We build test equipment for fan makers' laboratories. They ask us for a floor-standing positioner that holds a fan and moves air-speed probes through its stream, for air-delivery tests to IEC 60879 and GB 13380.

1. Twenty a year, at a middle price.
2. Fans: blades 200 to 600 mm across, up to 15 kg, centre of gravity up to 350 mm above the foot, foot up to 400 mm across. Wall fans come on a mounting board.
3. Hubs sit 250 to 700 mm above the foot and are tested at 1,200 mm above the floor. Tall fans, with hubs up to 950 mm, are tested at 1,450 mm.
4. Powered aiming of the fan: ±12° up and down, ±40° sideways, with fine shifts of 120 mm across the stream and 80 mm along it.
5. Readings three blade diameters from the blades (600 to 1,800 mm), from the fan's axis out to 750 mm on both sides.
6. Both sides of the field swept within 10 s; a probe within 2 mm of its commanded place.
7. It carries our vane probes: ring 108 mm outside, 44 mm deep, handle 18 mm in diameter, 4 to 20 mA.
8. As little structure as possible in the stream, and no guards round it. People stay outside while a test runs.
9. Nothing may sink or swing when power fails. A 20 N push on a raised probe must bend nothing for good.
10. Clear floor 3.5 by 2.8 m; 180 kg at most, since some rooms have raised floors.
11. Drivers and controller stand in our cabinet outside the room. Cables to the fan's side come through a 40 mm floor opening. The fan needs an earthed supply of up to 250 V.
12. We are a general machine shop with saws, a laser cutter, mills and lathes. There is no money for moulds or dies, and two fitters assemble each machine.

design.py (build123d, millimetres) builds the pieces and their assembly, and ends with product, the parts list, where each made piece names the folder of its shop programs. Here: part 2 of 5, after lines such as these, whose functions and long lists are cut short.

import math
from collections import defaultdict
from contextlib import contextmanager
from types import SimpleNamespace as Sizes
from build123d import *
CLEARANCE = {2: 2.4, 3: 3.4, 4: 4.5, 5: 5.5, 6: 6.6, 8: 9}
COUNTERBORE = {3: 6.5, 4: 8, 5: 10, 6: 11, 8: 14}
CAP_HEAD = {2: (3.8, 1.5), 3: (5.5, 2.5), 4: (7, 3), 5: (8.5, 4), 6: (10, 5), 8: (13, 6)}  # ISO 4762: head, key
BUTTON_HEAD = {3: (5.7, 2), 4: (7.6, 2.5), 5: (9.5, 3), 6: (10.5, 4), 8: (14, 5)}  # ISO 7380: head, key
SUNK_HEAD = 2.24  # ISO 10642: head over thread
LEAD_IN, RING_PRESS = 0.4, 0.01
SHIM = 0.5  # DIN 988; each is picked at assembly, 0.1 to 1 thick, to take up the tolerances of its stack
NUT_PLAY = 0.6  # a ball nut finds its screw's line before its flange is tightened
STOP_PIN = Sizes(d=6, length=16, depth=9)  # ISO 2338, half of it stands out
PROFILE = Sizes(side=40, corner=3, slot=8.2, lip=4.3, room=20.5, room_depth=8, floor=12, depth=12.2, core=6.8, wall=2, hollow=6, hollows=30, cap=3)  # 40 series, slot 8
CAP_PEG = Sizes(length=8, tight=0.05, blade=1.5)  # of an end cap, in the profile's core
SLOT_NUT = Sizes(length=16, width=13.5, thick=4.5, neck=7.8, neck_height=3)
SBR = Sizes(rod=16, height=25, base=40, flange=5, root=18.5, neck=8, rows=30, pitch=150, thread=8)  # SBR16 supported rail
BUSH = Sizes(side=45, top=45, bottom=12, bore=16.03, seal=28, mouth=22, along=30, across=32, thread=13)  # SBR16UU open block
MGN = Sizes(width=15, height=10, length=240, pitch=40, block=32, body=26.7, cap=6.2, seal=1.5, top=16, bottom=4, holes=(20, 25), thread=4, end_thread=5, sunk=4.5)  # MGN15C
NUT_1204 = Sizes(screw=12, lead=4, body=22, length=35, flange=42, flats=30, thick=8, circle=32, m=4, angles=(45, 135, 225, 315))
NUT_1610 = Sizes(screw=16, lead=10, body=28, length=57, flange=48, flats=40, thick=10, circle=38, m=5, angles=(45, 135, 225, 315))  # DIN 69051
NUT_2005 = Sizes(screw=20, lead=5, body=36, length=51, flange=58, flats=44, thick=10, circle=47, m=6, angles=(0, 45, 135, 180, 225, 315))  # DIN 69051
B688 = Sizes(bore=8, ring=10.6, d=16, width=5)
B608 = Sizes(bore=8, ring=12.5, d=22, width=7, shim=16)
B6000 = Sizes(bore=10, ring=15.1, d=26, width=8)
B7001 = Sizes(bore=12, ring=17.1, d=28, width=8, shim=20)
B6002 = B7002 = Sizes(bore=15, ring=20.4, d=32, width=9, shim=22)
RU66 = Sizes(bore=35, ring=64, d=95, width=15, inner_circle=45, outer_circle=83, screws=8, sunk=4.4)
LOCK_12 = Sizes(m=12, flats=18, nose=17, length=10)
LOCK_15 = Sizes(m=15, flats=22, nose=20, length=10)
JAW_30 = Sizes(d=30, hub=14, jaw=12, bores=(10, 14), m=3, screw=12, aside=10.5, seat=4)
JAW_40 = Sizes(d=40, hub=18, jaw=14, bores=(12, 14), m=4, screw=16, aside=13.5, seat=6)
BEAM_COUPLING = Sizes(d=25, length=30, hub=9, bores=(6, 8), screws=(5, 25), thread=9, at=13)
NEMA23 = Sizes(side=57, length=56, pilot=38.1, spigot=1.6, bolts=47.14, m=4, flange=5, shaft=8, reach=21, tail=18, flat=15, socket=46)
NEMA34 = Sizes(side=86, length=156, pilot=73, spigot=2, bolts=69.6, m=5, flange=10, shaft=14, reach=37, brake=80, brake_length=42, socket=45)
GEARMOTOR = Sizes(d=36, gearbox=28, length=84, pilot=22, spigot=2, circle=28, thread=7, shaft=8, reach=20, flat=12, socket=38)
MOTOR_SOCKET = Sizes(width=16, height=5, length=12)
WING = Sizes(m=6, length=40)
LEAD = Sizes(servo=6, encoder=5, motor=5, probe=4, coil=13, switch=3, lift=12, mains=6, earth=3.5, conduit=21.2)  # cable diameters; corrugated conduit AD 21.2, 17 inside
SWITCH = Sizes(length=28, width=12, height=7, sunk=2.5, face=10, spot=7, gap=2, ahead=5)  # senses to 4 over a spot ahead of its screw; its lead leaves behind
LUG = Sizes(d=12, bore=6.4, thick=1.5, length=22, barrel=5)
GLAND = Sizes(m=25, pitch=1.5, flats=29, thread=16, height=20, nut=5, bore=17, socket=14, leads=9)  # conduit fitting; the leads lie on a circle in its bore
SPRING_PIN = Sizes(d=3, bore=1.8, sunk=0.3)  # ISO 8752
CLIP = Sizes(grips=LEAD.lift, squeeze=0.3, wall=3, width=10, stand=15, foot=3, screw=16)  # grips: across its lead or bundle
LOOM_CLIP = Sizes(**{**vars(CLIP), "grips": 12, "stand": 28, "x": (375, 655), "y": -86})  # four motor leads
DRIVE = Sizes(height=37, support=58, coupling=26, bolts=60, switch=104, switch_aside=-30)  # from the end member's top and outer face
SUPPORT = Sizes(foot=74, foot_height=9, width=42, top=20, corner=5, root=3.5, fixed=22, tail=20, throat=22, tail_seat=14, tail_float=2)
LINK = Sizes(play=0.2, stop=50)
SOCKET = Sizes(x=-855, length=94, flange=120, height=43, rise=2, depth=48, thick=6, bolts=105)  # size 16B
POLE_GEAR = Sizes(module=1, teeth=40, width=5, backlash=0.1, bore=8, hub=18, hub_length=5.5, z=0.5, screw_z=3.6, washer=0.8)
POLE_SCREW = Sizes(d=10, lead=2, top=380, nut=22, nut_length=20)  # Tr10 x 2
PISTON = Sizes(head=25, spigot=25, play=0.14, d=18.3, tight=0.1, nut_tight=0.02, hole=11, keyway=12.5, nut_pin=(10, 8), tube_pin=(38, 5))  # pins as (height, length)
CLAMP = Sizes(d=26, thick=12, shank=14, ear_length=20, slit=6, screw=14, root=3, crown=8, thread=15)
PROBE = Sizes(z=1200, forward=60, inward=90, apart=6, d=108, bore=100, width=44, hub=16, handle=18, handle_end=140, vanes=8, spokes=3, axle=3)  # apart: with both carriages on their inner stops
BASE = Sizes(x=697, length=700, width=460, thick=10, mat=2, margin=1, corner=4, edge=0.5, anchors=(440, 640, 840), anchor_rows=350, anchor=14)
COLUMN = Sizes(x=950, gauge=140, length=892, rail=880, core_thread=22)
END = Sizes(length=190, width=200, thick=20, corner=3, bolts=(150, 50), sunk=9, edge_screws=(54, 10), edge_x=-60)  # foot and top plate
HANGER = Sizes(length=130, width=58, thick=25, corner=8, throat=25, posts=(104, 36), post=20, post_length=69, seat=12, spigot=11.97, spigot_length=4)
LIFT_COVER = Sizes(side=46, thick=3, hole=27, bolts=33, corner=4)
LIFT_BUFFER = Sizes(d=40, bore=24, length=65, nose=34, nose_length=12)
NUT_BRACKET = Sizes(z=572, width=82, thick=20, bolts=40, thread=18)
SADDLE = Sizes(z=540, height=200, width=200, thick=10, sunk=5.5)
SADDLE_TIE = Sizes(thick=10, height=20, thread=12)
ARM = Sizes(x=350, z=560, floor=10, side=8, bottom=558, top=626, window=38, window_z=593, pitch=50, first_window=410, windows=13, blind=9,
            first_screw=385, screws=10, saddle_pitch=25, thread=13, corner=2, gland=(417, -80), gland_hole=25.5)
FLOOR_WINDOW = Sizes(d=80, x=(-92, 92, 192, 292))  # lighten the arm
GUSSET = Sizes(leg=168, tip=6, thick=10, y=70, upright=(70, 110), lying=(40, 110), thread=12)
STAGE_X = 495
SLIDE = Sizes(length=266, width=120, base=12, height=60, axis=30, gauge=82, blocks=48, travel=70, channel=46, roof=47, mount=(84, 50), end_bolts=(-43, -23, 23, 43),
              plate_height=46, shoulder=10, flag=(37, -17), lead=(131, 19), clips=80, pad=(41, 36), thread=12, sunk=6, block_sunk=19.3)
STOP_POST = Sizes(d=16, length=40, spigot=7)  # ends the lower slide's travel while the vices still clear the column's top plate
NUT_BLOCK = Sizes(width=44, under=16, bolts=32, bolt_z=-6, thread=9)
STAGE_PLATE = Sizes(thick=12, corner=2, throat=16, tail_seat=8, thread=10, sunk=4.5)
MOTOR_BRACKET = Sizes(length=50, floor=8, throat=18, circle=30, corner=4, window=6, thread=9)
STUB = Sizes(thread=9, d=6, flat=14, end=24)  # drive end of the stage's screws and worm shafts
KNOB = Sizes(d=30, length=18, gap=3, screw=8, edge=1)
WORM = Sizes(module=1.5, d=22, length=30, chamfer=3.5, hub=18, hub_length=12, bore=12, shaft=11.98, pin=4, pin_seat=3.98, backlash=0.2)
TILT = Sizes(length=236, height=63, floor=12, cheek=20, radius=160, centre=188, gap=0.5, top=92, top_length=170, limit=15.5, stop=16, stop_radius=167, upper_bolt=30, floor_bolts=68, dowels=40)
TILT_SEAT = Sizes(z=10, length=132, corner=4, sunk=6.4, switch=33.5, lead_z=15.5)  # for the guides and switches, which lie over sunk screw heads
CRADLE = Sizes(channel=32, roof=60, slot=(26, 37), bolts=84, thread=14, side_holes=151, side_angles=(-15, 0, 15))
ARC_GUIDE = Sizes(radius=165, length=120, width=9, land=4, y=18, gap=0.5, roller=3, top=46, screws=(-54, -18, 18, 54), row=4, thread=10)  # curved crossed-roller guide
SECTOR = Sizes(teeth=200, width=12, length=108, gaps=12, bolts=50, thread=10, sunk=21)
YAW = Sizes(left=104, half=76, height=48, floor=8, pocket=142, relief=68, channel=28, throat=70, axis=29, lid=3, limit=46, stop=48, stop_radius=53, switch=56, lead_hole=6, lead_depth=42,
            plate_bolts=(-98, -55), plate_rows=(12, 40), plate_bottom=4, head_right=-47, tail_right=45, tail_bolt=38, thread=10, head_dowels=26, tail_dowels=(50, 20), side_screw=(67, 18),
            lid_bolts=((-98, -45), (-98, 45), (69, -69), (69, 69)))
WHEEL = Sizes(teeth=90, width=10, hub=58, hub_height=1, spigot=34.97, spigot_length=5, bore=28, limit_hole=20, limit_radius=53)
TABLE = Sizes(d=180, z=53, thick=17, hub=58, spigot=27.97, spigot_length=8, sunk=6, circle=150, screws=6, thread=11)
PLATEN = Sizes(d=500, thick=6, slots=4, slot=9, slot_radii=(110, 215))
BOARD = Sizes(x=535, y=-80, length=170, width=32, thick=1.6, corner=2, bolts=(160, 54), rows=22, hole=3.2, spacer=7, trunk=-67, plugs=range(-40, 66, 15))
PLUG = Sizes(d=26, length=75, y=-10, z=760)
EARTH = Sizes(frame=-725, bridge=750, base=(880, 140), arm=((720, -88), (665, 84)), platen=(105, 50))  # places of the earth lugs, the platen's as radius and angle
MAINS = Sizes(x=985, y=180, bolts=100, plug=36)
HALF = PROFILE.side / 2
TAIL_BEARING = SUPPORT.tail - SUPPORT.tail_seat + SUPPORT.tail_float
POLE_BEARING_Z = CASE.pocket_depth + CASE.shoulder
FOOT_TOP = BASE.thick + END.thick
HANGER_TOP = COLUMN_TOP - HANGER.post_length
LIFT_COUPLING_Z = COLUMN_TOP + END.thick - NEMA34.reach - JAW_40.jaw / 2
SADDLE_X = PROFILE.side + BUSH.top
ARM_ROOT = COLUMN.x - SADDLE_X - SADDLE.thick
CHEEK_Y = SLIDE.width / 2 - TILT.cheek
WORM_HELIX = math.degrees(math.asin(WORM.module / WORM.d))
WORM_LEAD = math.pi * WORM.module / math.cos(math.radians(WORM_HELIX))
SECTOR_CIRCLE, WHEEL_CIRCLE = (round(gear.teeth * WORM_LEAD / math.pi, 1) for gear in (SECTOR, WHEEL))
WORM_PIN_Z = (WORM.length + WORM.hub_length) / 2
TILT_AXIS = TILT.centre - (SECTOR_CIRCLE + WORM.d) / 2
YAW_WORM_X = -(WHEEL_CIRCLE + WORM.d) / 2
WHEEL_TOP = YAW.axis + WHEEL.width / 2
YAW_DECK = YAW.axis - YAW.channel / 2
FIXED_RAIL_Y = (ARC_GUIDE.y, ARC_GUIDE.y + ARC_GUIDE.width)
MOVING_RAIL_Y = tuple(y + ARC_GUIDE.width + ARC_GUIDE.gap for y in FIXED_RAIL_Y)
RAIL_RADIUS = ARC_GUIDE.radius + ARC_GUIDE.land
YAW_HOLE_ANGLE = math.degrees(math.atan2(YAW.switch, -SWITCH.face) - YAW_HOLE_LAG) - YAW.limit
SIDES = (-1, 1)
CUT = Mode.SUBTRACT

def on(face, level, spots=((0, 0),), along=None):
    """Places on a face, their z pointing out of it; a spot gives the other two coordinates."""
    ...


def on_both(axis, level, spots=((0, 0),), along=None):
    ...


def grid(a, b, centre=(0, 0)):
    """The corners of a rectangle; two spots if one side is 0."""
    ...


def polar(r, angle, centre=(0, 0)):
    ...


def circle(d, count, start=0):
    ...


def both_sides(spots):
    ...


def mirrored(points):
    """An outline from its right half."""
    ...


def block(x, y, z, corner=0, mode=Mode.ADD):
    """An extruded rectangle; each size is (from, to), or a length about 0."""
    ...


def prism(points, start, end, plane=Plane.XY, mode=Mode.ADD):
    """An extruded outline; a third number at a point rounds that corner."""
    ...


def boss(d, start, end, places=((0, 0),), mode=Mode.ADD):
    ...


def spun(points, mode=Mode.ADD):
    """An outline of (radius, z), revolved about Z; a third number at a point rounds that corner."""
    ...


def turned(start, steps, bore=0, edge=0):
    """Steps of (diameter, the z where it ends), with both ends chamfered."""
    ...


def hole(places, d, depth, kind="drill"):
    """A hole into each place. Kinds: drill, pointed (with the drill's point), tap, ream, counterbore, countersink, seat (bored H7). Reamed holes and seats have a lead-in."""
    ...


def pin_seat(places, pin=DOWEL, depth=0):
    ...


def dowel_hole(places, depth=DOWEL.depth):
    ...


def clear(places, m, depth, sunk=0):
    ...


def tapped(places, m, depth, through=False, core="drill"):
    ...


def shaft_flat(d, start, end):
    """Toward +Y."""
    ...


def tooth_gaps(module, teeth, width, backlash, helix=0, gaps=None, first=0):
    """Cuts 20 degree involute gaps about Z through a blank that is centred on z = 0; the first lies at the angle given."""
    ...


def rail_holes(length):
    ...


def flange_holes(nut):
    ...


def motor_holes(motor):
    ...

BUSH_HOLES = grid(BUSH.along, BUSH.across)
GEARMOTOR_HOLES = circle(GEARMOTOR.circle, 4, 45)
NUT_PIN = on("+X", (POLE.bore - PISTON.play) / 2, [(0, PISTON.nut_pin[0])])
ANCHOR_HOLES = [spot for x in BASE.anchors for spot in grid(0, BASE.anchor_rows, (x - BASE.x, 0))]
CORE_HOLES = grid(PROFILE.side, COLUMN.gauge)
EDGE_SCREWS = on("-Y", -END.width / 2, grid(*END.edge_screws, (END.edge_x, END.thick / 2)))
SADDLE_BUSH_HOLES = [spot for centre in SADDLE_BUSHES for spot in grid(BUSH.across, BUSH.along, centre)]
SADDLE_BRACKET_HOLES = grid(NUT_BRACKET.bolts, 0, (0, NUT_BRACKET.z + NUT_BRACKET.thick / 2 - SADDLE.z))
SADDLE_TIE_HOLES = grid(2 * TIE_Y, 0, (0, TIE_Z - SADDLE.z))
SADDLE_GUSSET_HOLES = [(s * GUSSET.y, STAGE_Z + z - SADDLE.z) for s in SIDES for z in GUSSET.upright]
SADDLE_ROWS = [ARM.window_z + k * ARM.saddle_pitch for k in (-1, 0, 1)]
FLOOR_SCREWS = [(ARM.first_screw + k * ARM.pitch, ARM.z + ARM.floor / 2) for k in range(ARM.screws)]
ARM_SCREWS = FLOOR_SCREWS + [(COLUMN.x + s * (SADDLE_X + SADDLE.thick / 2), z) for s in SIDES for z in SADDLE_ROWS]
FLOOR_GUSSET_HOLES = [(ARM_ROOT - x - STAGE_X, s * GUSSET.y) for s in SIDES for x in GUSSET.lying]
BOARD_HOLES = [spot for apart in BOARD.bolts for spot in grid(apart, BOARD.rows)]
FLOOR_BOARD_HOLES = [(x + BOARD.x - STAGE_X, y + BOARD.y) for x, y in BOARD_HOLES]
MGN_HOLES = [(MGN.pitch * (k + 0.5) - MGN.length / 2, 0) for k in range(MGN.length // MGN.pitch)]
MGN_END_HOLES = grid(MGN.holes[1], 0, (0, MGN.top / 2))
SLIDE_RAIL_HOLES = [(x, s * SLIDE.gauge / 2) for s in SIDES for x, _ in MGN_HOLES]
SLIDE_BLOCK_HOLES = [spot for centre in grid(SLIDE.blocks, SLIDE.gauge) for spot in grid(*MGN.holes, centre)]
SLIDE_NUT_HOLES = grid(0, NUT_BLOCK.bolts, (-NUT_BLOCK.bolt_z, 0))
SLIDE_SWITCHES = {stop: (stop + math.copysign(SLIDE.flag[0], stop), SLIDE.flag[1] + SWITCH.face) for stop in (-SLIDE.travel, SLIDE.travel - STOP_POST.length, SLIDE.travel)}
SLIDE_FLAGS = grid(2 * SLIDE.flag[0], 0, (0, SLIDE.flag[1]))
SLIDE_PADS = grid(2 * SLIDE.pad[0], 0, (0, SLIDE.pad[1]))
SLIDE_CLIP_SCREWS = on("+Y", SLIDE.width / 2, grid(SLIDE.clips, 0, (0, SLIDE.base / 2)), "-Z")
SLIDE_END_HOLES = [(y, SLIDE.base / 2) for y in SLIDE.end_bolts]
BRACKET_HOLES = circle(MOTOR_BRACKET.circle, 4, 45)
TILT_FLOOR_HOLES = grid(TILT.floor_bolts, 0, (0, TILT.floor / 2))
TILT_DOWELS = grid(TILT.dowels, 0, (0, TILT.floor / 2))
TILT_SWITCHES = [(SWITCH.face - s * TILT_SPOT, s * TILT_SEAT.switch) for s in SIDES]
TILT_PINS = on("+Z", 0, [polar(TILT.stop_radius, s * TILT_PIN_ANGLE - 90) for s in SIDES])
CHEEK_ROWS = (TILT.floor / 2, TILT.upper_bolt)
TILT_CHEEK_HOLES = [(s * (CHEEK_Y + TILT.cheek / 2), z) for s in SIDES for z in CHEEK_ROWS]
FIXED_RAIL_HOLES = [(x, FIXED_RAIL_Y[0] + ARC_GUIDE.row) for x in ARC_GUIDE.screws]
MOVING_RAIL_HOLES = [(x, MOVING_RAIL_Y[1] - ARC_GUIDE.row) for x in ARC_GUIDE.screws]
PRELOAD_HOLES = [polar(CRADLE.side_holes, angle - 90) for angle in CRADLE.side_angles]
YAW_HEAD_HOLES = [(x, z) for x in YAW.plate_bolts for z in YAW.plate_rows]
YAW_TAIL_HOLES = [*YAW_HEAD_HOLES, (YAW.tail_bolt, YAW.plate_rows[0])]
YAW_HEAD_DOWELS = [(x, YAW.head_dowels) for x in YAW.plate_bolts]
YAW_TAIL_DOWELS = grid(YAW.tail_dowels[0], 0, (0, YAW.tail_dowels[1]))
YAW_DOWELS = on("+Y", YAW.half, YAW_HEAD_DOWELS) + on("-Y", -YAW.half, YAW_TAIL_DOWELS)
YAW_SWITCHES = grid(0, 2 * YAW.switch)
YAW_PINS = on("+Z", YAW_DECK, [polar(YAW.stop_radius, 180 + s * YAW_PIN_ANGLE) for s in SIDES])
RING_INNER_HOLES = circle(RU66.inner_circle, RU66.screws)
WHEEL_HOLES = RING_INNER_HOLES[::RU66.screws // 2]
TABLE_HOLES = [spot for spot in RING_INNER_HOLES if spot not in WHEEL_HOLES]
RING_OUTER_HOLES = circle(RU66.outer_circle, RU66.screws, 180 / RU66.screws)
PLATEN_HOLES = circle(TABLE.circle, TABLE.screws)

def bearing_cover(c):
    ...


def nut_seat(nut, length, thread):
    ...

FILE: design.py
def make_base_mat():
    """Leaves the plate bare under the column's foot, the fan's socket and the earth lug."""
    x, y = BASE.length / 2 - BASE.margin, BASE.width / 2 - BASE.margin
    foot_x, foot_y = COLUMN.x - BASE.x - END.length / 2 - BASE.margin, -END.width / 2 - BASE.margin
    with BuildPart() as mat:
        prism([(-x, -y, BASE.corner), (x, -y, BASE.corner), (x, foot_y), (foot_x, foot_y, BASE.corner), (foot_x, y), (-x, y, BASE.corner)], 0, BASE.mat)
        hole(on("+Z", BASE.mat, ANCHOR_HOLES), BASE.anchor, BASE.mat)
    return mat.part


def make_column_foot():
    with BuildPart() as foot:
        block(END.length, END.width, (0, END.thick), END.corner)
        hole(on("+Z", END.thick), B6002.d, B6002.width + SUPPORT.tail_float, "seat")  # 6002 bearing, floating
        clear(on("+Z", END.thick, grid(*END.bolts)), 8, END.thick, END.sunk)
        clear(on("-Z", 0, CORE_HOLES), 8, END.thick, END.sunk)
        tapped(EDGE_SCREWS, 3, 8)
    return foot.part


def make_top_plate():
    with BuildPart() as plate:
        block(END.length, END.width, (0, END.thick), END.corner)
        hole(on("+Z", END.thick), NEMA34.pilot, END.thick, "seat")  # NEMA 34
        tapped(on("+Z", END.thick, motor_holes(NEMA34)), NEMA34.m, 12)
        clear(on("+Z", END.thick, CORE_HOLES), 8, END.thick, END.sunk)
        clear(on("+Z", END.thick, grid(*HANGER.posts)), 6, END.thick, END.sunk)
        hole(on("-Z", 0, grid(*HANGER.posts)), HANGER.seat, HANGER.spigot_length + 1, "seat")
        tapped(EDGE_SCREWS, 3, 8)
        tapped(on("+X", END.length / 2, [(PLUG.y + CLIP.screw, END.thick / 2)]), 4, 10)
    return plate.part


def make_hanger_plate():
    h = HANGER
    with BuildPart() as plate:
        block(h.length, h.width, (-h.thick, 0), h.corner)
        hole(on("+Z", 0), h.throat, h.thick)
        hole(on("+Z", 0), B7002.d, 2 * B7002.width + SHIM, "seat")  # two 7002 bearings
        tapped(on("+Z", 0, grid(LIFT_COVER.bolts, LIFT_COVER.bolts)), 3, 8)
        hole(on("+Z", 0, grid(*h.posts)), h.seat, h.spigot_length + 1, "seat")
        tapped(on("-Z", -h.thick, grid(*h.posts)), 6, h.thick - h.spigot_length - 1, through=True)
    return plate.part


def make_hanger_post():
    """Its spigots put the screw's bearings on the motor's axis."""
    h, top = HANGER, HANGER.post_length + HANGER.spigot_length
    with BuildPart() as post:
        turned(-h.spigot_length, [(h.spigot, 0), (h.post, h.post_length), (h.spigot, top)], edge=LEAD_IN)
        clear(on("+Z", top) + on("-Z", -h.spigot_length), 6, h.post_length / 2 + h.spigot_length + 1)
    return post.part


def make_lift_bearing_cover():
    return bearing_cover(LIFT_COVER)


def make_nut_bracket():
    b = NUT_BRACKET
    with BuildPart() as bracket:
        block(2 * (SADDLE_X - SHIM), b.width, (0, b.thick))
        hole(on("+Z", b.thick), NUT_2005.body + NUT_PLAY, b.thick, "seat")  # SFU2005 nut
        tapped(on("+Z", b.thick, flange_holes(NUT_2005)), NUT_2005.m, b.thick, through=True)
        tapped(on_both("X", SADDLE_X - SHIM, grid(b.bolts, 0, (0, b.thick / 2))), 6, b.thread)
    return bracket.part


def make_saddle_tie():
    """Joins the saddle plates between the columns, so that the upper front and rear blocks share the arm's moment."""
    t, length = SADDLE_TIE, 2 * SADDLE_X - SHIM
    with BuildPart() as tie:
        block(length, t.thick, t.height)
        tapped(on_both("X", length / 2), 5, t.thread)
    return tie.part


def saddle_plate():
    """X across, Y up, Z away from the column."""
    s = SADDLE
    block(s.width, (0, s.height), (0, s.thick))
    clear(on("+Z", s.thick, SADDLE_BUSH_HOLES), 5, s.thick, s.sunk)  # SBR16UU blocks
    clear(on("+Z", s.thick, SADDLE_BRACKET_HOLES), 6, s.thick)
    clear(on("+Z", s.thick, SADDLE_TIE_HOLES), 5, s.thick)
    tapped(on_both("X", s.width / 2, [(z - s.z, s.thick / 2) for z in SADDLE_ROWS]), 5, ARM.thread)


def make_front_saddle():
    with BuildPart() as plate:
        saddle_plate()
        clear(on("+Z", SADDLE.thick, SADDLE_GUSSET_HOLES), 5, SADDLE.thick)
    return plate.part


def make_rear_saddle():
    with BuildPart() as plate:
        saddle_plate()
    return plate.part


def make_arm_side():
    """From the arm's lower front corner."""
    a = ARM
    windows = [(a.first_window + k * a.pitch - a.x, a.window_z - a.bottom) for k in range(a.windows) if k != a.blind]
    with BuildPart() as side:
        block((0, COLUMN.x + SADDLE_X + SADDLE.thick + a.corner - a.x), (0, a.top - a.bottom), (0, a.side), a.corner)
        boss(a.window, 0, a.side, windows, CUT)
        clear(on("+Z", a.side, [(x - a.x, z - a.bottom) for x, z in ARM_SCREWS]), 5, a.side)
    return side.part


def make_arm_floor():
    """About the stage's axis."""
    t = ARM.floor
    with BuildPart() as floor:
        block((ARM.x - STAGE_X, ARM_ROOT - STAGE_X), SADDLE.width, (0, t))
        boss(FLOOR_WINDOW.d, 0, t, [(x, 0) for x in FLOOR_WINDOW.x], CUT)
        boss(ARM.gland_hole, 0, t, [(ARM.gland[0] - STAGE_X, ARM.gland[1])], CUT)
        tapped(on("+Z", t, grid(*SLIDE.mount) + [(x - STAGE_X, y) for x, y in EARTH.arm]), 6, t, through=True)
        tapped(on("+Z", t, [(x - STAGE_X, LOOM_CLIP.y + LOOM_CLIP.screw) for x in LOOM_CLIP.x]), 4, t, through=True)
        tapped(on("+Z", t, FLOOR_BOARD_HOLES), 3, t, through=True)
        clear(on("+Z", t, FLOOR_GUSSET_HOLES), 5, t)
        tapped(on_both("Y", SADDLE.width / 2, [(x - STAGE_X, t / 2) for x, _ in FLOOR_SCREWS]), 5, ARM.thread)
    return floor.part


def make_gusset():
    g = GUSSET
    with BuildPart() as gusset:
        prism([(0, 0), (0, g.leg), (-g.tip, g.leg), (-g.leg, g.tip), (-g.leg, 0)], -g.thick / 2, g.thick / 2)
        tapped(on("+X", 0, [(y, 0) for y in g.upright]), 5, g.thread)
        tapped(on("-Y", 0, [(-x, 0) for x in g.lying]), 5, g.thread)
    return gusset.part


# ---------------------------------------------------------------- drive ends of the stage: Z along the shaft, Y up
def head_seat():
    """The locating 608 bearing sits under the motor bracket."""
    hole(on("+Z", 0), STAGE_PLATE.throat, STAGE_PLATE.thick)
    hole(on("+Z", 0), B608.d, B608.width + SHIM, "seat")
    tapped(on("+Z", 0, BRACKET_HOLES), 3, STAGE_PLATE.thick, through=True)


def tail_seat():
    hole(on("+Z", 0), B608.d, STAGE_PLATE.tail_seat, "seat")  # 608 bearing, floating


def slide_plate(outside, level):
    s, top = SLIDE, SLIDE.plate_height - SLIDE.axis
    prism(mirrored([(s.width / 2, -s.axis), (s.width / 2, top - s.shoulder), (s.width / 2 - s.shoulder, top)]), -STAGE_PLATE.thick, 0)
    clear(on(outside, level, [(x, z - s.axis) for x, z in SLIDE_END_HOLES]), 4, STAGE_PLATE.thick, STAGE_PLATE.sunk)


def tilt_plate():
    block(SLIDE.width, (-TILT_AXIS, TILT.height - TILT_AXIS), (-STAGE_PLATE.thick, 0), STAGE_PLATE.corner)
    clear(on("+Z", 0, [(x, z - TILT_AXIS) for x, z in TILT_FLOOR_HOLES + TILT_CHEEK_HOLES]), 5, STAGE_PLATE.thick)
    dowel_hole(on("+Z", 0, [(x, z - TILT_AXIS) for x, z in TILT_DOWELS]), STAGE_PLATE.thick)


def make_slide_head_plate():
    with BuildPart() as plate:
        slide_plate("+Z", 0)
        head_seat()
    return plate.part


def make_slide_tail_plate():
    with BuildPart() as plate:
        slide_plate("-Z", -STAGE_PLATE.thick)
        tail_seat()
        pin_seat(on("+Z", 0, [(x, z - SLIDE.axis) for x, z in SLIDE_PADS]), STOP_PIN, STOP_POST.spigot + 1)
    return plate.part


def make_stop_post():
    with BuildPart() as post:
        turned(-STOP_POST.spigot, [(STOP_PIN.d, 0), (STOP_POST.d, STOP_POST.length)], edge=LEAD_IN)
    return post.part


def make_tilt_head_plate():
    with BuildPart() as plate:
        tilt_plate()
        head_seat()
    return plate.part


def make_tilt_tail_plate():
    with BuildPart() as plate:
        tilt_plate()
        tail_seat()
        hole(on("+Z", 0, grid(2 * TILT_SEAT.switch, 0, (0, TILT_SEAT.lead_z - TILT_AXIS))), YAW.lead_hole, STAGE_PLATE.thick)
    return plate.part


def yaw_plate(right, bolts, pins):
    t = STAGE_PLATE.thick
    block((YAW_WORM_X - right, YAW_WORM_X + YAW.left), (YAW.plate_bottom - YAW.axis, YAW.height - YAW.axis), (-t, 0), STAGE_PLATE.corner)
    dowel_hole(on("+Z", 0, [(YAW_WORM_X - x, z - YAW.axis) for x, z in pins]), t)
    return [(YAW_WORM_X - x, z - YAW.axis) for x, z in bolts]


def make_yaw_head_plate():
    with BuildPart() as plate:
        bolts = yaw_plate(YAW.head_right, YAW_HEAD_HOLES, YAW_HEAD_DOWELS)
        clear(on("+Z", 0, bolts), 4, STAGE_PLATE.thick, STAGE_PLATE.sunk)
        head_seat()
    return plate.part


def make_yaw_tail_plate():
    with BuildPart() as plate:
        bolts = yaw_plate(YAW.tail_right, YAW_TAIL_HOLES, YAW_TAIL_DOWELS)
        clear(on("-Z", -STAGE_PLATE.thick, bolts), 4, STAGE_PLATE.thick, STAGE_PLATE.sunk)
        tail_seat()
    return plate.part


def make_motor_bracket():
    b = MOTOR_BRACKET
    with BuildPart() as bracket:
        block(NEMA23.side, NEMA23.side, (0, b.length), b.corner)
        hole(on("+Z", b.length), b.throat, b.length)
        hole(on("+Z", b.length), NEMA23.pilot, b.length - b.floor, "seat")  # NEMA 23
        tapped(on("+Z", b.length, motor_holes(NEMA23)), NEMA23.m, b.thread)
        clear(on("-Z", 0, BRACKET_HOLES), 3, b.floor)
        hole(on("+Y", NEMA23.side / 2, [(0, BEAM_COUPLING.at + z) for z in BEAM_COUPLING.screws]), b.window, NEMA23.side / 4)  # for the coupling's set screws
    return bracket.part


def make_knob():
    with BuildPart() as knob:
        turned(0, [(KNOB.d, KNOB.length)], edge=KNOB.edge)
        hole(on("+Z", KNOB.length), NEMA23.shaft, KNOB.length, "ream")
        tapped(on("+Y", KNOB.d / 2, [(0, KNOB.screw)]), 4, (KNOB.d - NEMA23.shaft) / 2 + 1, through=True)
    return knob.part


# ---------------------------------------------------------------- crossed slides
def make_slide_base():
    s = SLIDE
    with BuildPart() as base:
        block(s.length, s.width, (0, s.base))
        tapped(on("+Z", s.base, [*SLIDE_RAIL_HOLES, *SLIDE_SWITCHES.values()]), 3, 8)  # MGN15 rails
        clear(on("+Z", s.base, grid(*s.mount)), 6, s.base, s.sunk)
        tapped(on_both("X", s.length / 2, SLIDE_END_HOLES) + SLIDE_CLIP_SCREWS, 4, STAGE_PLATE.thread)
    return base.part


def make_slide_table():
    s, under = SLIDE, SLIDE.base + MGN.top
    with BuildPart() as table:
        block(s.width, s.width, (under, s.height), STAGE_PLATE.corner)
        block(s.width, s.channel, (under, s.roof), mode=CUT)
        clear(on("+Z", s.height, SLIDE_BLOCK_HOLES), 3, s.height - under, s.block_sunk)  # MGN15C blocks
        clear(on("+Z", s.height, SLIDE_NUT_HOLES), 4, s.height - s.roof, STAGE_PLATE.sunk)
        tapped(on("+Z", s.height, grid(*reversed(s.mount))), 6, s.thread)
        tapped(on("+Z", s.height, SLIDE_FLAGS), 6, s.height - s.roof, through=True)
    return table.part


def make_slide_nut_block():
    b, length, top = NUT_BLOCK, NUT_1204.length - NUT_1204.thick, SLIDE.roof - SLIDE.axis
    with BuildPart() as part:
        block(b.width, (-b.under, top), length)
        nut_seat(NUT_1204, length, b.thread)  # SFU1204 nut
        tapped(on("+Y", top, grid(b.bolts, 0, (0, b.bolt_z))), 4, b.thread)
    return part.part


# ---------------------------------------------------------------- worms
def worm_groove():
    """One start, right-handed, with straight 20 degree flanks."""
    w = WORM
    root, tip, turns = w.d / 2 - 1.25 * w.module, w.d / 2 + w.module, math.ceil(w.length / 2 / WORM_LEAD)

    def half_gap(r):
        return WORM_LEAD / 4 + (r - w.d / 2) * math.tan(math.radians(20))

    with BuildLine() as turn:
        Helix(WORM_LEAD, WORM_LEAD, w.d / 2)
    with BuildSketch(Plane.XZ) as gap:
        Polygon((root, -half_gap(root)), (tip + 0.5, -half_gap(tip + 0.5)), (tip + 0.5, half_gap(tip + 0.5)), (root, half_gap(root)), align=None)
    groove = sweep(gap.sketch, turn.line, is_frenet=True, mode=Mode.PRIVATE)
    for k in range(-turns, turns):
        with Locations((0, 0, k * WORM_LEAD)):
            add(groove, mode=CUT)


def make_worm():
    """Both ends are chamfered to below the root, so that the thread runs out blunt."""
    w = WORM
    end, tip, top = w.length / 2, w.d / 2 + w.module, w.length / 2 + w.hub_length
    with BuildPart() as worm:
        spun([(0, -end), (w.hub / 2, -end), (tip, w.chamfer - end), (tip, end - w.chamfer), (w.hub / 2, end), (w.hub / 2, top), (0, top)])
        worm_groove()
        hole(on("+Z", top), w.bore, w.length + w.hub_length, "ream")
        hole(on("+Y", w.hub / 2, [(0, WORM_PIN_Z)]), w.pin, w.hub, "ream")
    return worm.part


def stage_shaft(span, d):
    """From the head plate's outer face: 608 journals, the lock nut's M8 x 1 thread and the coupling's stub."""
    tail = -STAGE_PLATE.thick - span
    turned(tail - B608.width, [(B608.bore, tail), (d, -B608.width), (B608.bore, STUB.thread), (STUB.d, STUB.end)], edge=LEAD_IN)
    shaft_flat(STUB.d, STUB.flat, STUB.end)


def worm_shaft(span, pin_side):
    with BuildPart() as shaft:
        stage_shaft(span, WORM.shaft)
        hole(on(pin_side, WORM.shaft / 2, [(0, WORM_PIN_Z - STAGE_PLATE.thick - span / 2)]), WORM.pin_seat, WORM.shaft, "ream")
    return shaft.part


def make_tilt_shaft():
    return worm_shaft(TILT.length, "+X")


def make_yaw_shaft():
    return worm_shaft(2 * YAW.half, "+Y")


# ---------------------------------------------------------------- tilt: Z along the tilt axis, Y up; for the floor, Z up
def make_tilt_floor():
    t, seat = TILT, TILT_SEAT
    with BuildPart() as floor:
        block(t.length, 2 * CHEEK_Y, (0, t.floor))
        for s in SIDES:  # the fixed rails lie against these shoulders
            block(seat.length, (s * ARC_GUIDE.y, s * SLIDE.width / 2), (seat.z, t.floor), seat.corner, CUT)
        clear(on("+Z", seat.z, grid(*SLIDE.mount)), 6, seat.z, seat.sunk)
        tapped(on("+Z", seat.z, both_sides(FIXED_RAIL_HOLES) + TILT_SWITCHES), 3, seat.z, through=True)
        tapped(on_both("X", t.length / 2, TILT_FLOOR_HOLES), 5, STAGE_PLATE.thread)
        pin_seat(on_both("X", t.length / 2, TILT_DOWELS))
    return floor.part


def make_tilt_cheek():
    t = TILT
    with BuildPart() as cheek:
        block(t.length, (-t.centre, t.height - t.centre), (-t.cheek, 0))
        boss(2 * t.radius, -t.cheek, 0, mode=CUT)
        pin_seat(TILT_PINS, STOP_PIN)
        tapped(on_both("X", t.length / 2, [(z - t.centre, -t.cheek / 2) for z in CHEEK_ROWS]), 5, STAGE_PLATE.thread)
    return cheek.part


def make_cradle():
    t, c = TILT, CRADLE
    radius, top, shoulder = t.radius - t.gap, t.top - t.centre, t.height - t.centre
    horn = math.sqrt(radius ** 2 - shoulder ** 2)
    with BuildPart() as cradle:
        with BuildSketch() as rocker:
            with BuildLine():
                Polyline((horn, shoulder), (t.top_length / 2, top), (-t.top_length / 2, top), (-horn, shoulder))
                ThreePointArc((-horn, shoulder), (0, -radius), (horn, shoulder))
            make_face()
        extrude(amount=SLIDE.width / 2, both=True)
        block(t.length, (-t.radius, c.roof - t.centre), c.channel, mode=CUT)
        for s in SIDES:
            block(t.length, (-t.radius, ARC_GUIDE.top - t.centre), (s * c.slot[0], s * c.slot[1]), mode=CUT)
        tapped(on_both("Z", SLIDE.width / 2, PRELOAD_HOLES), 5, SLIDE.width / 2 - c.slot[1], through=True)  # set screws take the play out of the guides
        clear(on("+Y", top, both_sides(MOVING_RAIL_HOLES)), 4, t.top - ARC_GUIDE.top, STAGE_PLATE.sunk)
        tapped(on("+Y", top, grid(c.bolts, c.bolts)), 6, c.thread)
        clear(on("+Y", top, grid(SECTOR.bolts, 0)), 5, t.top - c.roof, SECTOR.sunk)
    return cradle.part


def make_worm_sector():
    s, tip, back = SECTOR, SECTOR_CIRCLE / 2 + WORM.module, CRADLE.roof - TILT.centre
    with BuildPart() as sector:
        boss(2 * tip, -s.width / 2, s.width / 2)
        block(s.length, (-2 * tip, back), s.width, mode=Mode.INTERSECT)
        tapped(on("+Y", back, grid(s.bolts, 0)), 5, s.thread)
        tooth_gaps(WORM.module, s.teeth, s.width, WORM.backlash, WORM_HELIX, range(-s.gaps, s.gaps + 1), first=-90)
    return sector.part


# ---------------------------------------------------------------- yaw
def make_yaw_housing():
    y = YAW
    with BuildPart() as housing:
        block((-y.left, y.half), 2 * y.half, (0, y.height))
        boss(y.pocket, YAW_DECK, y.height, mode=CUT)
        block((YAW_WORM_X - y.channel / 2, YAW_WORM_X + y.channel / 2), 2 * y.half, (YAW_DECK, y.height), mode=CUT)
        block((YAW_WORM_X, 0), y.throat, (YAW_DECK, y.height), mode=CUT)
        hole(on("+Z", YAW_DECK), RU66.d, YAW_DECK - y.floor, "seat")  # RU66 outer ring
        hole(on("+Z", YAW_DECK), y.relief, YAW_DECK - y.floor + 1, "counterbore")
        tapped(on("-Z", 0, RING_OUTER_HOLES), 4, y.floor, through=True)
        tapped(on("-Z", 0, YAW_SWITCHES), 3, YAW_DECK, through=True)
        hole(on("+Z", YAW_DECK, grid(CRADLE.bolts, CRADLE.bolts)), COUNTERBORE[6], YAW_DECK - y.floor, "counterbore")
        clear(on("-Z", 0, grid(CRADLE.bolts, CRADLE.bolts)), 6, y.floor + 1)
        pin_seat(YAW_PINS, STOP_PIN)
        pin_seat(YAW_DOWELS)
        tapped(on("+Z", y.height, y.lid_bolts), 4, y.thread)
        tapped(on("+Y", y.half, YAW_HEAD_HOLES) + on("-Y", -y.half, [*YAW_TAIL_HOLES, y.side_screw]), 4, y.thread)
        hole(on("+X", y.half, grid(2 * y.switch, 0, (0, YAW_DECK + SWITCH.height / 2))), y.lead_hole, y.lead_depth)
    return housing.part


def make_yaw_lid():
    with BuildPart() as lid:
        block((-YAW.left, YAW.half), 2 * YAW.half, (0, YAW.lid), ARM.corner)
        hole(on("+Z", YAW.lid), TABLE.hub + 2, YAW.lid)
        clear(on("+Z", YAW.lid, YAW.lid_bolts), 4, YAW.lid)
    return lid.part


def make_worm_wheel():
    w, top, under = WHEEL, WHEEL.width / 2, -WHEEL.width / 2 - WHEEL.hub_height
    with BuildPart() as wheel:
        turned(under - w.spigot_length, [(w.spigot, under), (w.hub, -top), (WHEEL_CIRCLE + 2 * WORM.module, top)])  # the spigot centres it in the RU66 bore
        chamfer(wheel.edges().sort_by(Axis.Z)[0], LEAD_IN)
        hole(on("+Z", top), w.bore, top - under + w.spigot_length, "seat")
        clear(on("+Z", top, WHEEL_HOLES), 4, top - under, STAGE_PLATE.sunk)  # RU66 inner ring
        clear(on("+Z", top, TABLE_HOLES), 4, top - under)
        pin_seat(on("+Z", top, [(-YAW.stop_radius, 0)]), STOP_PIN, w.width)
        hole(on("+Z", top, both_sides([polar(WHEEL.limit_radius, YAW_HOLE_ANGLE)])), w.limit_hole, w.width)  # each opens one limit switch
        tooth_gaps(WORM.module, w.teeth, w.width, WORM.backlash, WORM_HELIX)
    return wheel.part


def make_yaw_table():
    t, top, bottom = TABLE, TABLE.z + TABLE.thick, WHEEL_TOP - TABLE.spigot_length
    with BuildPart() as table:
        turned(bottom, [(t.spigot, WHEEL_TOP), (t.hub, t.z), (t.d, top)], edge=1)  # the spigot centres it in the wheel
        chamfer(table.edges().filter_by(GeomType.CIRCLE).group_by(SortBy.RADIUS)[-1].sort_by(Axis.Z)[0], LEAD_IN)
        clear(on("+Z", top, TABLE_HOLES), 4, top - WHEEL_TOP, t.sunk)
        tapped(on("+Z", top, PLATEN_HOLES), 5, t.thread)
        rim, = on("+Y", t.d / 2, [(0, t.z + t.thick / 2)])
        tapped([Rot(0, 0, 360 * k / t.screws) * rim for k in range(t.screws)], 4, t.thread)
    return table.part


def make_platen():
    """The slots take a strap or M8 toe clamps, for a fan that is tilted or doesn't stand firm."""
    p, stud = PLATEN, [polar(*EARTH.platen)]
    with BuildPart() as platen:
        with BuildSketch():
            Circle(p.d / 2)
            with PolarLocations(sum(p.slot_radii) / 2, p.slots):
                SlotCenterToCenter(p.slot_radii[1] - p.slot_radii[0], p.slot, mode=CUT)
        extrude(amount=p.thick)
        for m, spots in ((5, PLATEN_HOLES), (6, stud)):
            clear(on("+Z", p.thick, spots), m, p.thick)
            hole(on("+Z", p.thick, spots), m * SUNK_HEAD, m * (SUNK_HEAD - 1) / 2, "countersink")
    return platen.part


def make_sensor_board():
    with BuildPart() as board:
        block(BOARD.length, BOARD.width, (0, BOARD.thick))
        hole(on("+Z", BOARD.thick, BOARD_HOLES), BOARD.hole, BOARD.thick)
    return board.part


# ---------------------------------------------------------------- bought: fasteners and profile fittings, to catalogue sizes
def hexagon(across, start, end, mode=Mode.ADD):
    prism(circle(across / math.cos(math.pi / 6), 6), start, end, mode=mode)


def make_cap_screw(m, length):
    head, key = CAP_HEAD[m]
    with BuildPart() as screw:
        turned(-length, [(m, 0), (head, m)], edge=m / 10)
        hexagon(key, 0.45 * m, m, CUT)
    return screw.part


def make_button_screw(m, length):
    (head, key), height = BUTTON_HEAD[m], 0.55 * m
    with BuildPart() as screw:
        with BuildSketch(Plane.XZ):
            with BuildLine():
                Polyline((0.38 * m, height), (0, height), (0, -length), (0.4 * m, -length), (m / 2, m / 10 - length), (m / 2, 0), (head / 2, 0), (head / 2, 0.15 * height))
                RadiusArc((0.38 * m, height), (head / 2, 0.15 * height), head * 0.7)
            make_face()
        revolve(axis=Axis.Z)
        hexagon(key, 0.4 * height, height, CUT)
    return screw.part


def make_sunk_screw(m, length):
    with BuildPart() as screw:
        spun([(0, 0), (m * SUNK_HEAD / 2, 0), (m / 2, -m * (SUNK_HEAD - 1) / 2), (m / 2, -length), (0, -length)])
        hexagon(BUTTON_HEAD[m][1], -0.44 * m, 0, CUT)
    return screw.part


def make_set_screw(m, length):
    with BuildPart() as screw:
        turned(-length, [(m, 0)], edge=m / 10)
        hexagon(m / 2, -m / 2, 0, CUT)
    return screw.part


def make_wing_screw():
    with BuildPart() as screw:
        turned(-WING.length, [(6, 0), (12, 8)], edge=0.5)
        prism([(-5, 1), (5, 1), (17, 10, 3), (14, 19, 3), (0, 7), (-14, 19, 3), (-17, 10, 3)], -1.5, 1.5, Plane.XZ)
    return screw.part


def make_nut(across=5.5, m=3, height=2.4):
    with BuildPart() as nut:
        hexagon(across, 0, height)
        boss(m, 0, height, mode=CUT)
    return nut.part


def make_sleeve(d, bore, length, start=0):
    with BuildPart() as sleeve:
        turned(start, [(d, start + length)], bore)
    return sleeve.part


def make_pin(p):
    with BuildPart() as pin:
        turned(0, [(p.d, p.length)], edge=p.d / 10)
    return pin.part


def make_slot_nut(m):
    """From the profile's face, along X."""
    n, lip = SLOT_NUT, PROFILE.lip
    with BuildPart() as nut:
        block(n.length, n.width, (-lip - n.thick, -lip))
        block(n.length, n.neck, (-lip, n.neck_height - lip))
        boss(m, -PROFILE.depth, 0, mode=CUT)
    return nut.part


def make_bracket(b):
    """Die-cast corner bracket with its legs along X and Y."""
    with BuildPart() as bracket:
        prism([(0, 0), (b.leg, 0), (b.leg, b.wall), (b.wall, b.leg), (0, b.leg)], -b.width / 2, b.width / 2)
        block((b.wall, b.leg), (b.wall, b.leg), b.width - 2 * b.web, mode=CUT)
        clear(on("-Y", 0, [(v, 0) for v in b.holes]) + on("-X", 0, [(v, 0) for v in b.holes]), 8, b.wall)
    return bracket.part


def make_end_cap(cells):
    """One round peg locates it; a second is a blade, which grips across the cap and bends to the pitch of the cores."""
    p, pegs = CAP_PEG, grid((cells - 1) * PROFILE.side, 0)
    with BuildPart() as cap:
        block(cells * PROFILE.side, PROFILE.side, (0, PROFILE.cap), PROFILE.corner)
        boss(PROFILE.core + p.tight, -p.length, 0, pegs)
        for x, _ in pegs[1:]:
            for s in SIDES:
                block((x + s * p.blade / 2, x + s * PROFILE.core), HALF, (-p.length, 0), mode=CUT)
    return cap.part


# ---------------------------------------------------------------- bought: guides, screws and bearings
def make_round_rail(length):
    r = SBR
    with BuildPart() as rail:
        with BuildSketch(Plane.YZ):
            Polygon(*mirrored([(r.base / 2, 0), (r.base / 2, r.flange), (r.root / 2, r.flange), (r.neck / 2, r.height - r.rod * 0.42)]), align=None)
            with Locations((0, r.height)):
                Circle(r.rod / 2)
        extrude(amount=length / 2, both=True)
        clear(on("+Z", r.flange, rail_holes(length)), 5, r.flange)
    return rail.part


def make_open_block():
    b = BUSH
    with BuildPart() as part:
        block(b.side, b.side, (b.bottom, b.top))
        hole(on("+X", b.side / 2, [(0, SBR.height)]), b.bore, b.side)
        hole(on_both("X", b.side / 2, [(0, SBR.height)]), b.seal, 2)
        prism([(0, SBR.height), (-b.mouth / 2, b.bottom), (b.mouth / 2, b.bottom)], -b.side / 2, b.side / 2, Plane.YZ, CUT)
        hole(on("+Z", b.top, BUSH_HOLES), 5, b.thread)
        hole(on_both("Y", b.side / 2, [(0, SBR.height)]), 5, 3)  # preload screws
    return part.part


def make_profile_rail():
    with BuildPart() as rail:
        block(MGN.length, MGN.width, (0, MGN.height))
        hole(on("+X", MGN.length / 2, grid(MGN.width, 0, (0, 7))), 3, MGN.length)  # ball tracks
        clear(on("+Z", MGN.height, MGN_HOLES), 3, MGN.height, MGN.sunk)
    return rail.part


def make_profile_block():
    g = MGN
    with BuildPart() as part:
        block(g.body, g.block, (g.bottom, g.top))
        block(g.body, g.width + 0.6, (0, g.height + 0.3), mode=CUT)
        for s in SIDES:
            block(g.body, (s * g.width / 2, s * g.width * 0.6), (6, 8))
        boss(2.97, -g.body / 2, g.body / 2, on("+X", 0, grid(g.width, 0, (0, 7))))  # rows of balls
        hole(on("+Z", g.top, grid(*g.holes)), 3, g.thread)
        hole(on_both("X", g.body / 2, MGN_END_HOLES), 2, g.end_thread)
    return part.part

def make_block_end(start, length):
    """The ball return or the seal at the end of a guide block."""
    g = MGN
    with BuildPart() as part:
        block((start, start + length), g.block - 0.6, (g.bottom, g.top - 0.3))
        block((start, start + length), g.width + 0.4, (0, g.height + 0.2), mode=CUT)
        clear(on("-X", start, MGN_END_HOLES), 2, length)
    return part.part


def roller_track(play, mode):
    g, face = ARC_GUIDE, FIXED_RAIL_Y[1]
    inner, outer, floor = g.radius - g.roller / 2 + play, g.radius + g.roller / 2 - play, face - g.roller / 2 + play
    spun([(inner, floor), (outer, floor), (outer, face + g.gap), (inner, face + g.gap)], mode)


def make_arc_fixed_rail():
    g, foot = ARC_GUIDE, TILT_SEAT.z - TILT.centre
    with BuildPart() as rail:
        block(g.length, (foot, 0), FIXED_RAIL_Y)
        boss(2 * (g.radius - g.land), *FIXED_RAIL_Y, mode=CUT)
        roller_track(0, CUT)
        clear(on("+Y", 0, FIXED_RAIL_HOLES), 3, -foot, -foot - g.thread)
    return rail.part


def make_arc_moving_rail():
    g, top = ARC_GUIDE, ARC_GUIDE.top - TILT.centre
    with BuildPart() as rail:
        boss(2 * RAIL_RADIUS, *MOVING_RAIL_Y)
        roller_track(0.02, Mode.ADD)
        block(g.length, (-TILT.centre, top), SLIDE.width, mode=Mode.INTERSECT)
        hole(on("+Y", top, MOVING_RAIL_HOLES), 4, g.thread)
    return rail.part


def make_ball_nut(n):
    """The flange stands on z = 0."""
    with BuildPart() as nut:
        turned(n.thick - n.length, [(n.body - 0.03, 0), (n.flange, n.thick)], n.screw + 0.1, LEAD_IN)
        block(n.flange, n.flats, 2 * n.length, mode=Mode.INTERSECT)
        clear(on("+Z", n.thick, flange_holes(n)), n.m, n.thick)
    return nut.part


def make_traverse_screw(tail):
    """From the end member's outer face; tail is the distance to the tail support."""
    shoulder, fixed = -tail - TAIL_BEARING, -DRIVE.support
    with BuildPart() as screw:
        turned(shoulder - B6000.width - 2, [(B6000.bore, shoulder), (B6000.bore + 3, shoulder + 3), (NUT_1610.screw, fixed - 2 * B7001.width),
                                            (B7001.bore, fixed + LOCK_12.length + 1), (JAW_30.bores[0], -DRIVE.coupling - JAW_30.jaw / 2)], edge=LEAD_IN)
    return screw.part


def make_lift_screw():
    with BuildPart() as screw:
        turned(FOOT_TOP - B6002.width, [(B6002.bore, FOOT_TOP), (NUT_2005.screw, HANGER_TOP - 2 * B7002.width), (B7002.bore, HANGER_TOP + LOCK_15.length + 2),
                                        (JAW_40.bores[0], LIFT_COUPLING_Z - JAW_40.jaw / 2)], edge=LEAD_IN)
    return screw.part


def make_buffer_sleeve():
    """Its nose meets the lift nut's flange inside the ring of screw heads."""
    b = LIFT_BUFFER
    with BuildPart() as sleeve:
        turned(0, [(b.d, b.length - b.nose_length), (b.nose, b.length)], b.bore)
    return sleeve.part


def make_slide_screw():
    with BuildPart() as screw:
        stage_shaft(SLIDE.length, NUT_1204.screw)
    return screw.part


def make_pole_screw():
    with BuildPart() as screw:
        turned(POLE_GEAR.z, [(B688.bore, POLE_BEARING_Z + B688.width), (POLE_SCREW.d, POLE_SCREW.top)], edge=LEAD_IN)
        shaft_flat(B688.bore, POLE_GEAR.z + 1, POLE_GEAR.z + POLE_GEAR.hub_length)
    return screw.part


def make_pole_nut():
    with BuildPart() as nut:
        turned(0, [(POLE_SCREW.nut, POLE_SCREW.nut_length)], POLE_SCREW.d + 0.1, LEAD_IN)
        hole(NUT_PIN, SPRING_PIN.d, PISTON.nut_pin[1] + 1)
    return nut.part


def make_inner_ring(b):
    return make_sleeve(b.ring, b.bore, b.width)


def make_outer_ring(b):
    return make_sleeve(b.d, b.ring + 0.1, b.width)


def make_slewing_inner_ring():
    with BuildPart() as ring:
        turned(0, [(RU66.ring, RU66.width)], RU66.bore)
        hole(on("+Z", RU66.width, RING_INNER_HOLES), 4, RU66.width)
    return ring.part


def make_slewing_outer_ring():
    with BuildPart() as ring:
        turned(0, [(RU66.d, RU66.width)], RU66.ring + 0.1)
        clear(on("+Z", RU66.width, RING_OUTER_HOLES), 4, RU66.width, RU66.sunk)
    return ring.part


def make_lock_nut(n):
    with BuildPart() as nut:
        boss(n.nose, 0, 3)
        hexagon(n.flats, 3, n.length)
        boss(n.m, 0, n.length, mode=CUT)
    return nut.part


def jaws(c, angles, half, start, end):
    with BuildSketch(Plane.XY.offset(start)) as outline:
        for angle in angles:
            Polygon(polar(1, angle - half), polar(c.d, angle - half), polar(c.d, angle + half), polar(1, angle + half), align=None)
        Circle(c.d / 2, mode=Mode.INTERSECT)
        Circle(c.d / 4, mode=CUT)
    extrude(outline.sketch, end - start)


def clamp_seat(c, y):
    return on("+Y", y, [(c.aside, (c.jaw + c.hub) / 2)])


def make_coupling_hub(c, bore):
    """From the coupling's middle."""
    with BuildPart() as hub:
        turned(c.jaw / 2, [(c.d, c.jaw / 2 + c.hub)], bore)
        jaws(c, (45, 225), 25, 1 - c.jaw / 2, c.jaw / 2)
        block((0, c.d), 1.5, (c.jaw / 2, c.jaw / 2 + c.hub), mode=CUT)
        hole(clamp_seat(c, c.d / 2), c.m, c.d)
        clear(clamp_seat(c, c.d / 2), c.m, c.d / 2, c.d / 2 - c.seat)
    return hub.part


def make_spider(c):
    with BuildPart() as spider:
        turned(-c.jaw / 2, [(c.d / 2, c.jaw / 2)], c.d / 2 - 0.8)
        jaws(c, (0, 90, 180, 270), 20, -c.jaw / 2, c.jaw / 2)
        turned(1 - c.jaw / 2, [(c.d / 2 - 0.4, c.jaw / 2 - 1)], c.d / 4)
    return spider.part


def make_beam_coupling():
    c = BEAM_COUPLING
    with BuildPart() as coupling:
        turned(0, [(c.d, c.hub), (c.d - 2, c.length - c.hub), (c.d, c.length)], c.bores[0], LEAD_IN)
        hole(on("+Z", c.length), c.bores[1], c.length / 2)
        hole(on("+Y", c.d / 2, [(0, z) for z in c.screws]), 4, c.d / 2)
    return coupling.part


# ---------------------------------------------------------------- bought: motors; the flange stands on z = 0 and the shaft points down
def screw_ways(m, start, end):
    for x, y in motor_holes(m):
        block((x - math.copysign(1.1 * m.m, x), 2 * x), (y - math.copysign(1.1 * m.m, y), 2 * y), (start, end), m.m * 0.8, CUT)


def motor_case(m):
    block(m.side, m.side, (0, m.length), m.side / 14)
    screw_ways(m, m.flange, m.length)
    clear(on("+Z", m.flange, motor_holes(m)), m.m, m.flange)
    boss(m.pilot - 0.04, -m.spigot, 0)
    boss(m.shaft + 0.1, -m.spigot, m.length, mode=CUT)
    boss(m.side / 2 + 0.6, 11.9, m.length - 11.9, mode=CUT)


def motor_socket(side, z):
    s = MOTOR_SOCKET
    block(s.width, (side - 3, side + s.height), (z - s.length / 2, z + s.length / 2), 1)


def make_motor_case(m):
    with BuildPart() as case:
        motor_case(m)
        motor_socket(m.side / 2, m.socket)
    return case.part


def make_rotor(m, tail=0):
    with BuildPart() as rotor:
        turned(-m.reach, [(m.shaft, 12), (m.side / 2, m.length - 12), (m.shaft, m.length - 1 + tail)], edge=LEAD_IN)
        if tail:
            shaft_flat(m.shaft, -m.reach, m.flat - m.reach)
            shaft_flat(m.shaft, m.length + tail - m.flat, m.length + tail)
    return rotor.part


def make_servo_case(m):
    with BuildPart() as case:
        motor_case(m)
        for s in SIDES:
            block((s * (m.side / 2 - 1), s * m.side), 24, (m.flange + 8, m.length - 8), mode=CUT)
        block(22, (m.side / 2, m.side / 2 + 12), (m.plug - 13, m.plug + 13), 3)  # power plug
    return case.part


def make_servo_encoder(m):
    with BuildPart() as cap:
        block(m.side, m.side, (m.length, m.length + m.cap), 5)
        chamfer(cap.edges().group_by(Axis.Z)[-1], 3)
        screw_ways(m, m.length, m.length + m.cap)
        block(18, (m.side / 2, m.side / 2 + 10), (m.length + 1, m.length + 16), 3)  # encoder plug
    return cap.part


def make_lift_brake():
    m = NEMA34
    with BuildPart() as brake:
        turned(m.length, [(m.brake, m.length + 7), (m.brake - 6, m.length + 10), (m.brake, m.length + 15), (m.brake - 6, m.length + 18), (m.brake, m.length + m.brake_length)], edge=2)
    return brake.part


def make_gearmotor_case():
    m = GEARMOTOR
    with BuildPart() as case:
        turned(-m.spigot, [(m.pilot - 0.04, 0), (m.d, m.gearbox), (m.d - 2, m.gearbox + 1.5), (m.d, m.length - 8), (m.d - 2, m.length - 7), (m.d, m.length), (12, m.length + 3)], edge=LEAD_IN)
        boss(m.shaft + 0.1, -m.spigot, m.gearbox, mode=CUT)
        hole(on("-Z", 0, GEARMOTOR_HOLES), 3, m.thread)
        motor_socket(m.d / 2, m.socket)
    return case.part


def make_gearmotor_shaft():
    m = GEARMOTOR
    with BuildPart() as shaft:
        turned(-m.reach, [(m.shaft, m.gearbox - 0.1)], edge=LEAD_IN)
        shaft_flat(m.shaft, -m.reach, m.flat - m.reach)
    return shaft.part


# ---------------------------------------------------------------- bought: sensors, chains and electrics
def make_switch():
    with BuildPart() as switch:
        block(SWITCH.length, SWITCH.width, (0, SWITCH.height), 1.5)
        clear(on("+Z", SWITCH.height), 3, SWITCH.height, SWITCH.sunk)
        hole(on("+Z", SWITCH.height, [(SWITCH.face, 0)]), SWITCH.spot, 0.2)
    return switch.part


def make_probe_ring():
    """Z along the air stream, the handle toward +X."""
    p = PROBE
    with BuildPart() as ring:
        spun([(p.bore / 2, -p.width / 2, 1), (p.d / 2, -p.width / 2, 2), (p.d / 2, p.width / 2, 2), (p.bore / 2, p.width / 2, 1)])
        for s in SIDES:
            spun([(0, s * p.width / 4), (p.hub / 2, s * p.width / 4), (p.hub / 2, s * p.width / 2, 3), (0, s * p.width / 2)])
            with Locations((0, 0, s * p.width * 0.36)), PolarLocations((p.bore + p.hub) / 4, p.spokes):
                Box((p.bore - p.hub) / 2 + 2, 3, 5)
        boss(p.axle + 0.1, -p.width / 3, p.width / 3, mode=CUT)
        boss(p.handle + 2, p.bore / 2 + 1, p.d / 2 + 4, on("+X", 0))
    return ring.part


def make_probe_handle():
    p = PROBE
    with BuildPart() as handle:
        turned(p.d / 2 + 4, [(p.handle + 6, p.inward - CLAMP.thick / 2), (p.handle, p.handle_end)], edge=2)
    return handle.part


def make_vane_wheel():
    p = PROBE
    with BuildPart() as wheel:
        boss(p.axle, 0.1 - p.width / 3, p.width / 3 - 0.1)
        boss(p.hub, 1 - p.width / 4, p.width / 4 - 1)
        for k in range(p.vanes):
            prism([(p.hub / 2 - 2, -2), (p.bore * 0.46, -13, 3), (p.bore * 0.46, 13, 3), (p.hub / 2 - 2, 2)], -0.3, 0.3, Plane(Rot(0, 0, 360 * k / p.vanes) * Rot(45, 0, 0)))
    return wheel.part


def link_plates(c, start, end, eye=None, pin=None):
    """Side plates along X: an eye lies in their outer half, a pin stands on their inner half."""
    middle = (c.width - c.wall) / 2
    with BuildSketch(Plane.XZ) as side, Locations(((start + end) / 2, 0)):
        SlotCenterToCenter(end - start, c.height - 2 * LINK.play)
    extrude(side.sketch, c.width / 2, both=True)
    block(4 * c.pitch, c.width - 2 * c.wall, c.height, mode=CUT)
    if eye is not None:
        boss(c.height + c.wall, -c.wall, LINK.play / 2, on_both("Y", middle, [(eye, 0)]), CUT)
        boss(c.pin + LINK.play, -c.width, c.width, on("+Y", 0, [(eye, 0)]), CUT)
    if pin is not None:
        boss(c.height + c.wall, -LINK.play / 2, c.wall, on_both("Y", middle, [(pin, 0)]), CUT)
        boss(c.pin, -LINK.play / 2, c.wall / 2, on_both("Y", middle, [(pin, 0)]))


def make_chain_link(c):
    with BuildPart() as link:
        link_plates(c, 0, c.pitch, eye=0, pin=c.pitch)
        for s in SIDES:
            block((0.3 * c.pitch, 0.7 * c.pitch), c.width - 2 * c.wall, (s * (c.height / 2 - LINK.play), s * (c.height / 2 - 0.8 * c.wall)))
    return link.part


def end_link(c, x, side, **joint):
    """Its plate lies about x, on the side given; a bar across the other side clamps the cables."""
    with BuildPart() as link:
        link_plates(c, min(x, 0), max(x, 0), **joint)
        block((x - c.plate / 2, x + c.plate / 2), c.width, (0, side * c.height / 2))
        block(4 * c.pitch, c.width - 2 * c.wall, c.height - 2 * c.wall, mode=CUT)
        block((x - c.bolts / 6, x + c.bolts / 6), c.width - c.wall, (-side * c.grip, -side * (c.height / 2 - 1)))
        boss(CLEARANCE[c.m], -c.height, c.height, grid(c.bolts, 0, (x, 0)), CUT)
    return link.part


def make_fixed_end(c):
    return end_link(c, -c.end, -1, pin=0)


def make_moving_end(c):
    return end_link(c, c.end, 1, eye=0)


def make_cable_tie(tube):
    """Round a pole's tube and the probe's lead."""
    with BuildPart() as tie:
        for band, mode in ((1.2, Mode.ADD), (0, CUT)):
            boss(tube + 2 * band, 0, 4.8, mode=mode)
            boss(LEAD.probe + 1 + 2 * band, 0, 4.8, [(0, (tube + LEAD.probe) / 2)], mode)
        block((tube / 2 + 0.5, tube / 2 + 5), 7, (-1, 5.8), 1)
    return tie.part


def make_frame_socket():
    s = SOCKET
    with BuildPart() as socket:
        block(s.flange, s.height, (0, s.thick), 5)
        block(s.length, s.height, (s.thick, s.depth), 5)
        clear(on("+Z", s.thick, grid(s.bolts, 0, (0, s.rise))), 6, s.thick)
    return socket.part


def make_mains_socket():
    with BuildPart() as socket:
        block(80, 70, (0, 50), 8)
        fillet(socket.edges().group_by(Axis.Z)[-1], 4)
        block(MAINS.bolts + 16, 24, (0, 4), 4)
        turned(50, [(MAINS.plug, 76)], edge=2)  # the fan's angled plug
        clear(on("+Z", 4, grid(MAINS.bolts, 0)), 4, 4)
    return socket.part


def make_gland():
    g = GLAND
    with BuildPart() as gland:
        spun([(0, -g.thread), (g.m / 2, -g.thread), (g.m / 2, g.height, 3), (0, g.height)])
        hexagon(g.flats, 0, g.nut)
        hexagon(g.flats, g.nut + 3, g.height - 4)
        boss(g.bore, -g.thread, g.height, mode=CUT)
        boss(LEAD.conduit, g.height - g.socket, g.height, mode=CUT)
    return gland.part


def make_lug():
    """A ring lug on its toothed washer, the barrel toward +X."""
    g = LUG
    with BuildPart() as lug:
        boss(g.d, 0, g.thick)
        block((0, g.length), g.barrel - 1, (0, g.thick))
        boss(g.barrel, g.length / 2, g.length, on("+X", 0, [(0, LEAD.earth)]))
        boss(g.bore, 0, g.thick, mode=CUT)
    return lug.part


def make_cable_clamp(c):
    with BuildPart() as clamp:
        block((-c.foot, c.screw + 6), c.width, (0, c.foot))
        block(2 * c.foot, c.width, (0, c.stand))
        boss(c.grips + 2 * c.wall, -c.width / 2, c.width / 2, on("+Y", 0, [(0, c.stand)]))
        hole(on("+Y", c.width / 2, [(0, c.stand)]), c.grips - c.squeeze, c.width)
        clear(on("+Z", c.foot, [(c.screw, 0)]), 4, c.foot)
    return clamp.part
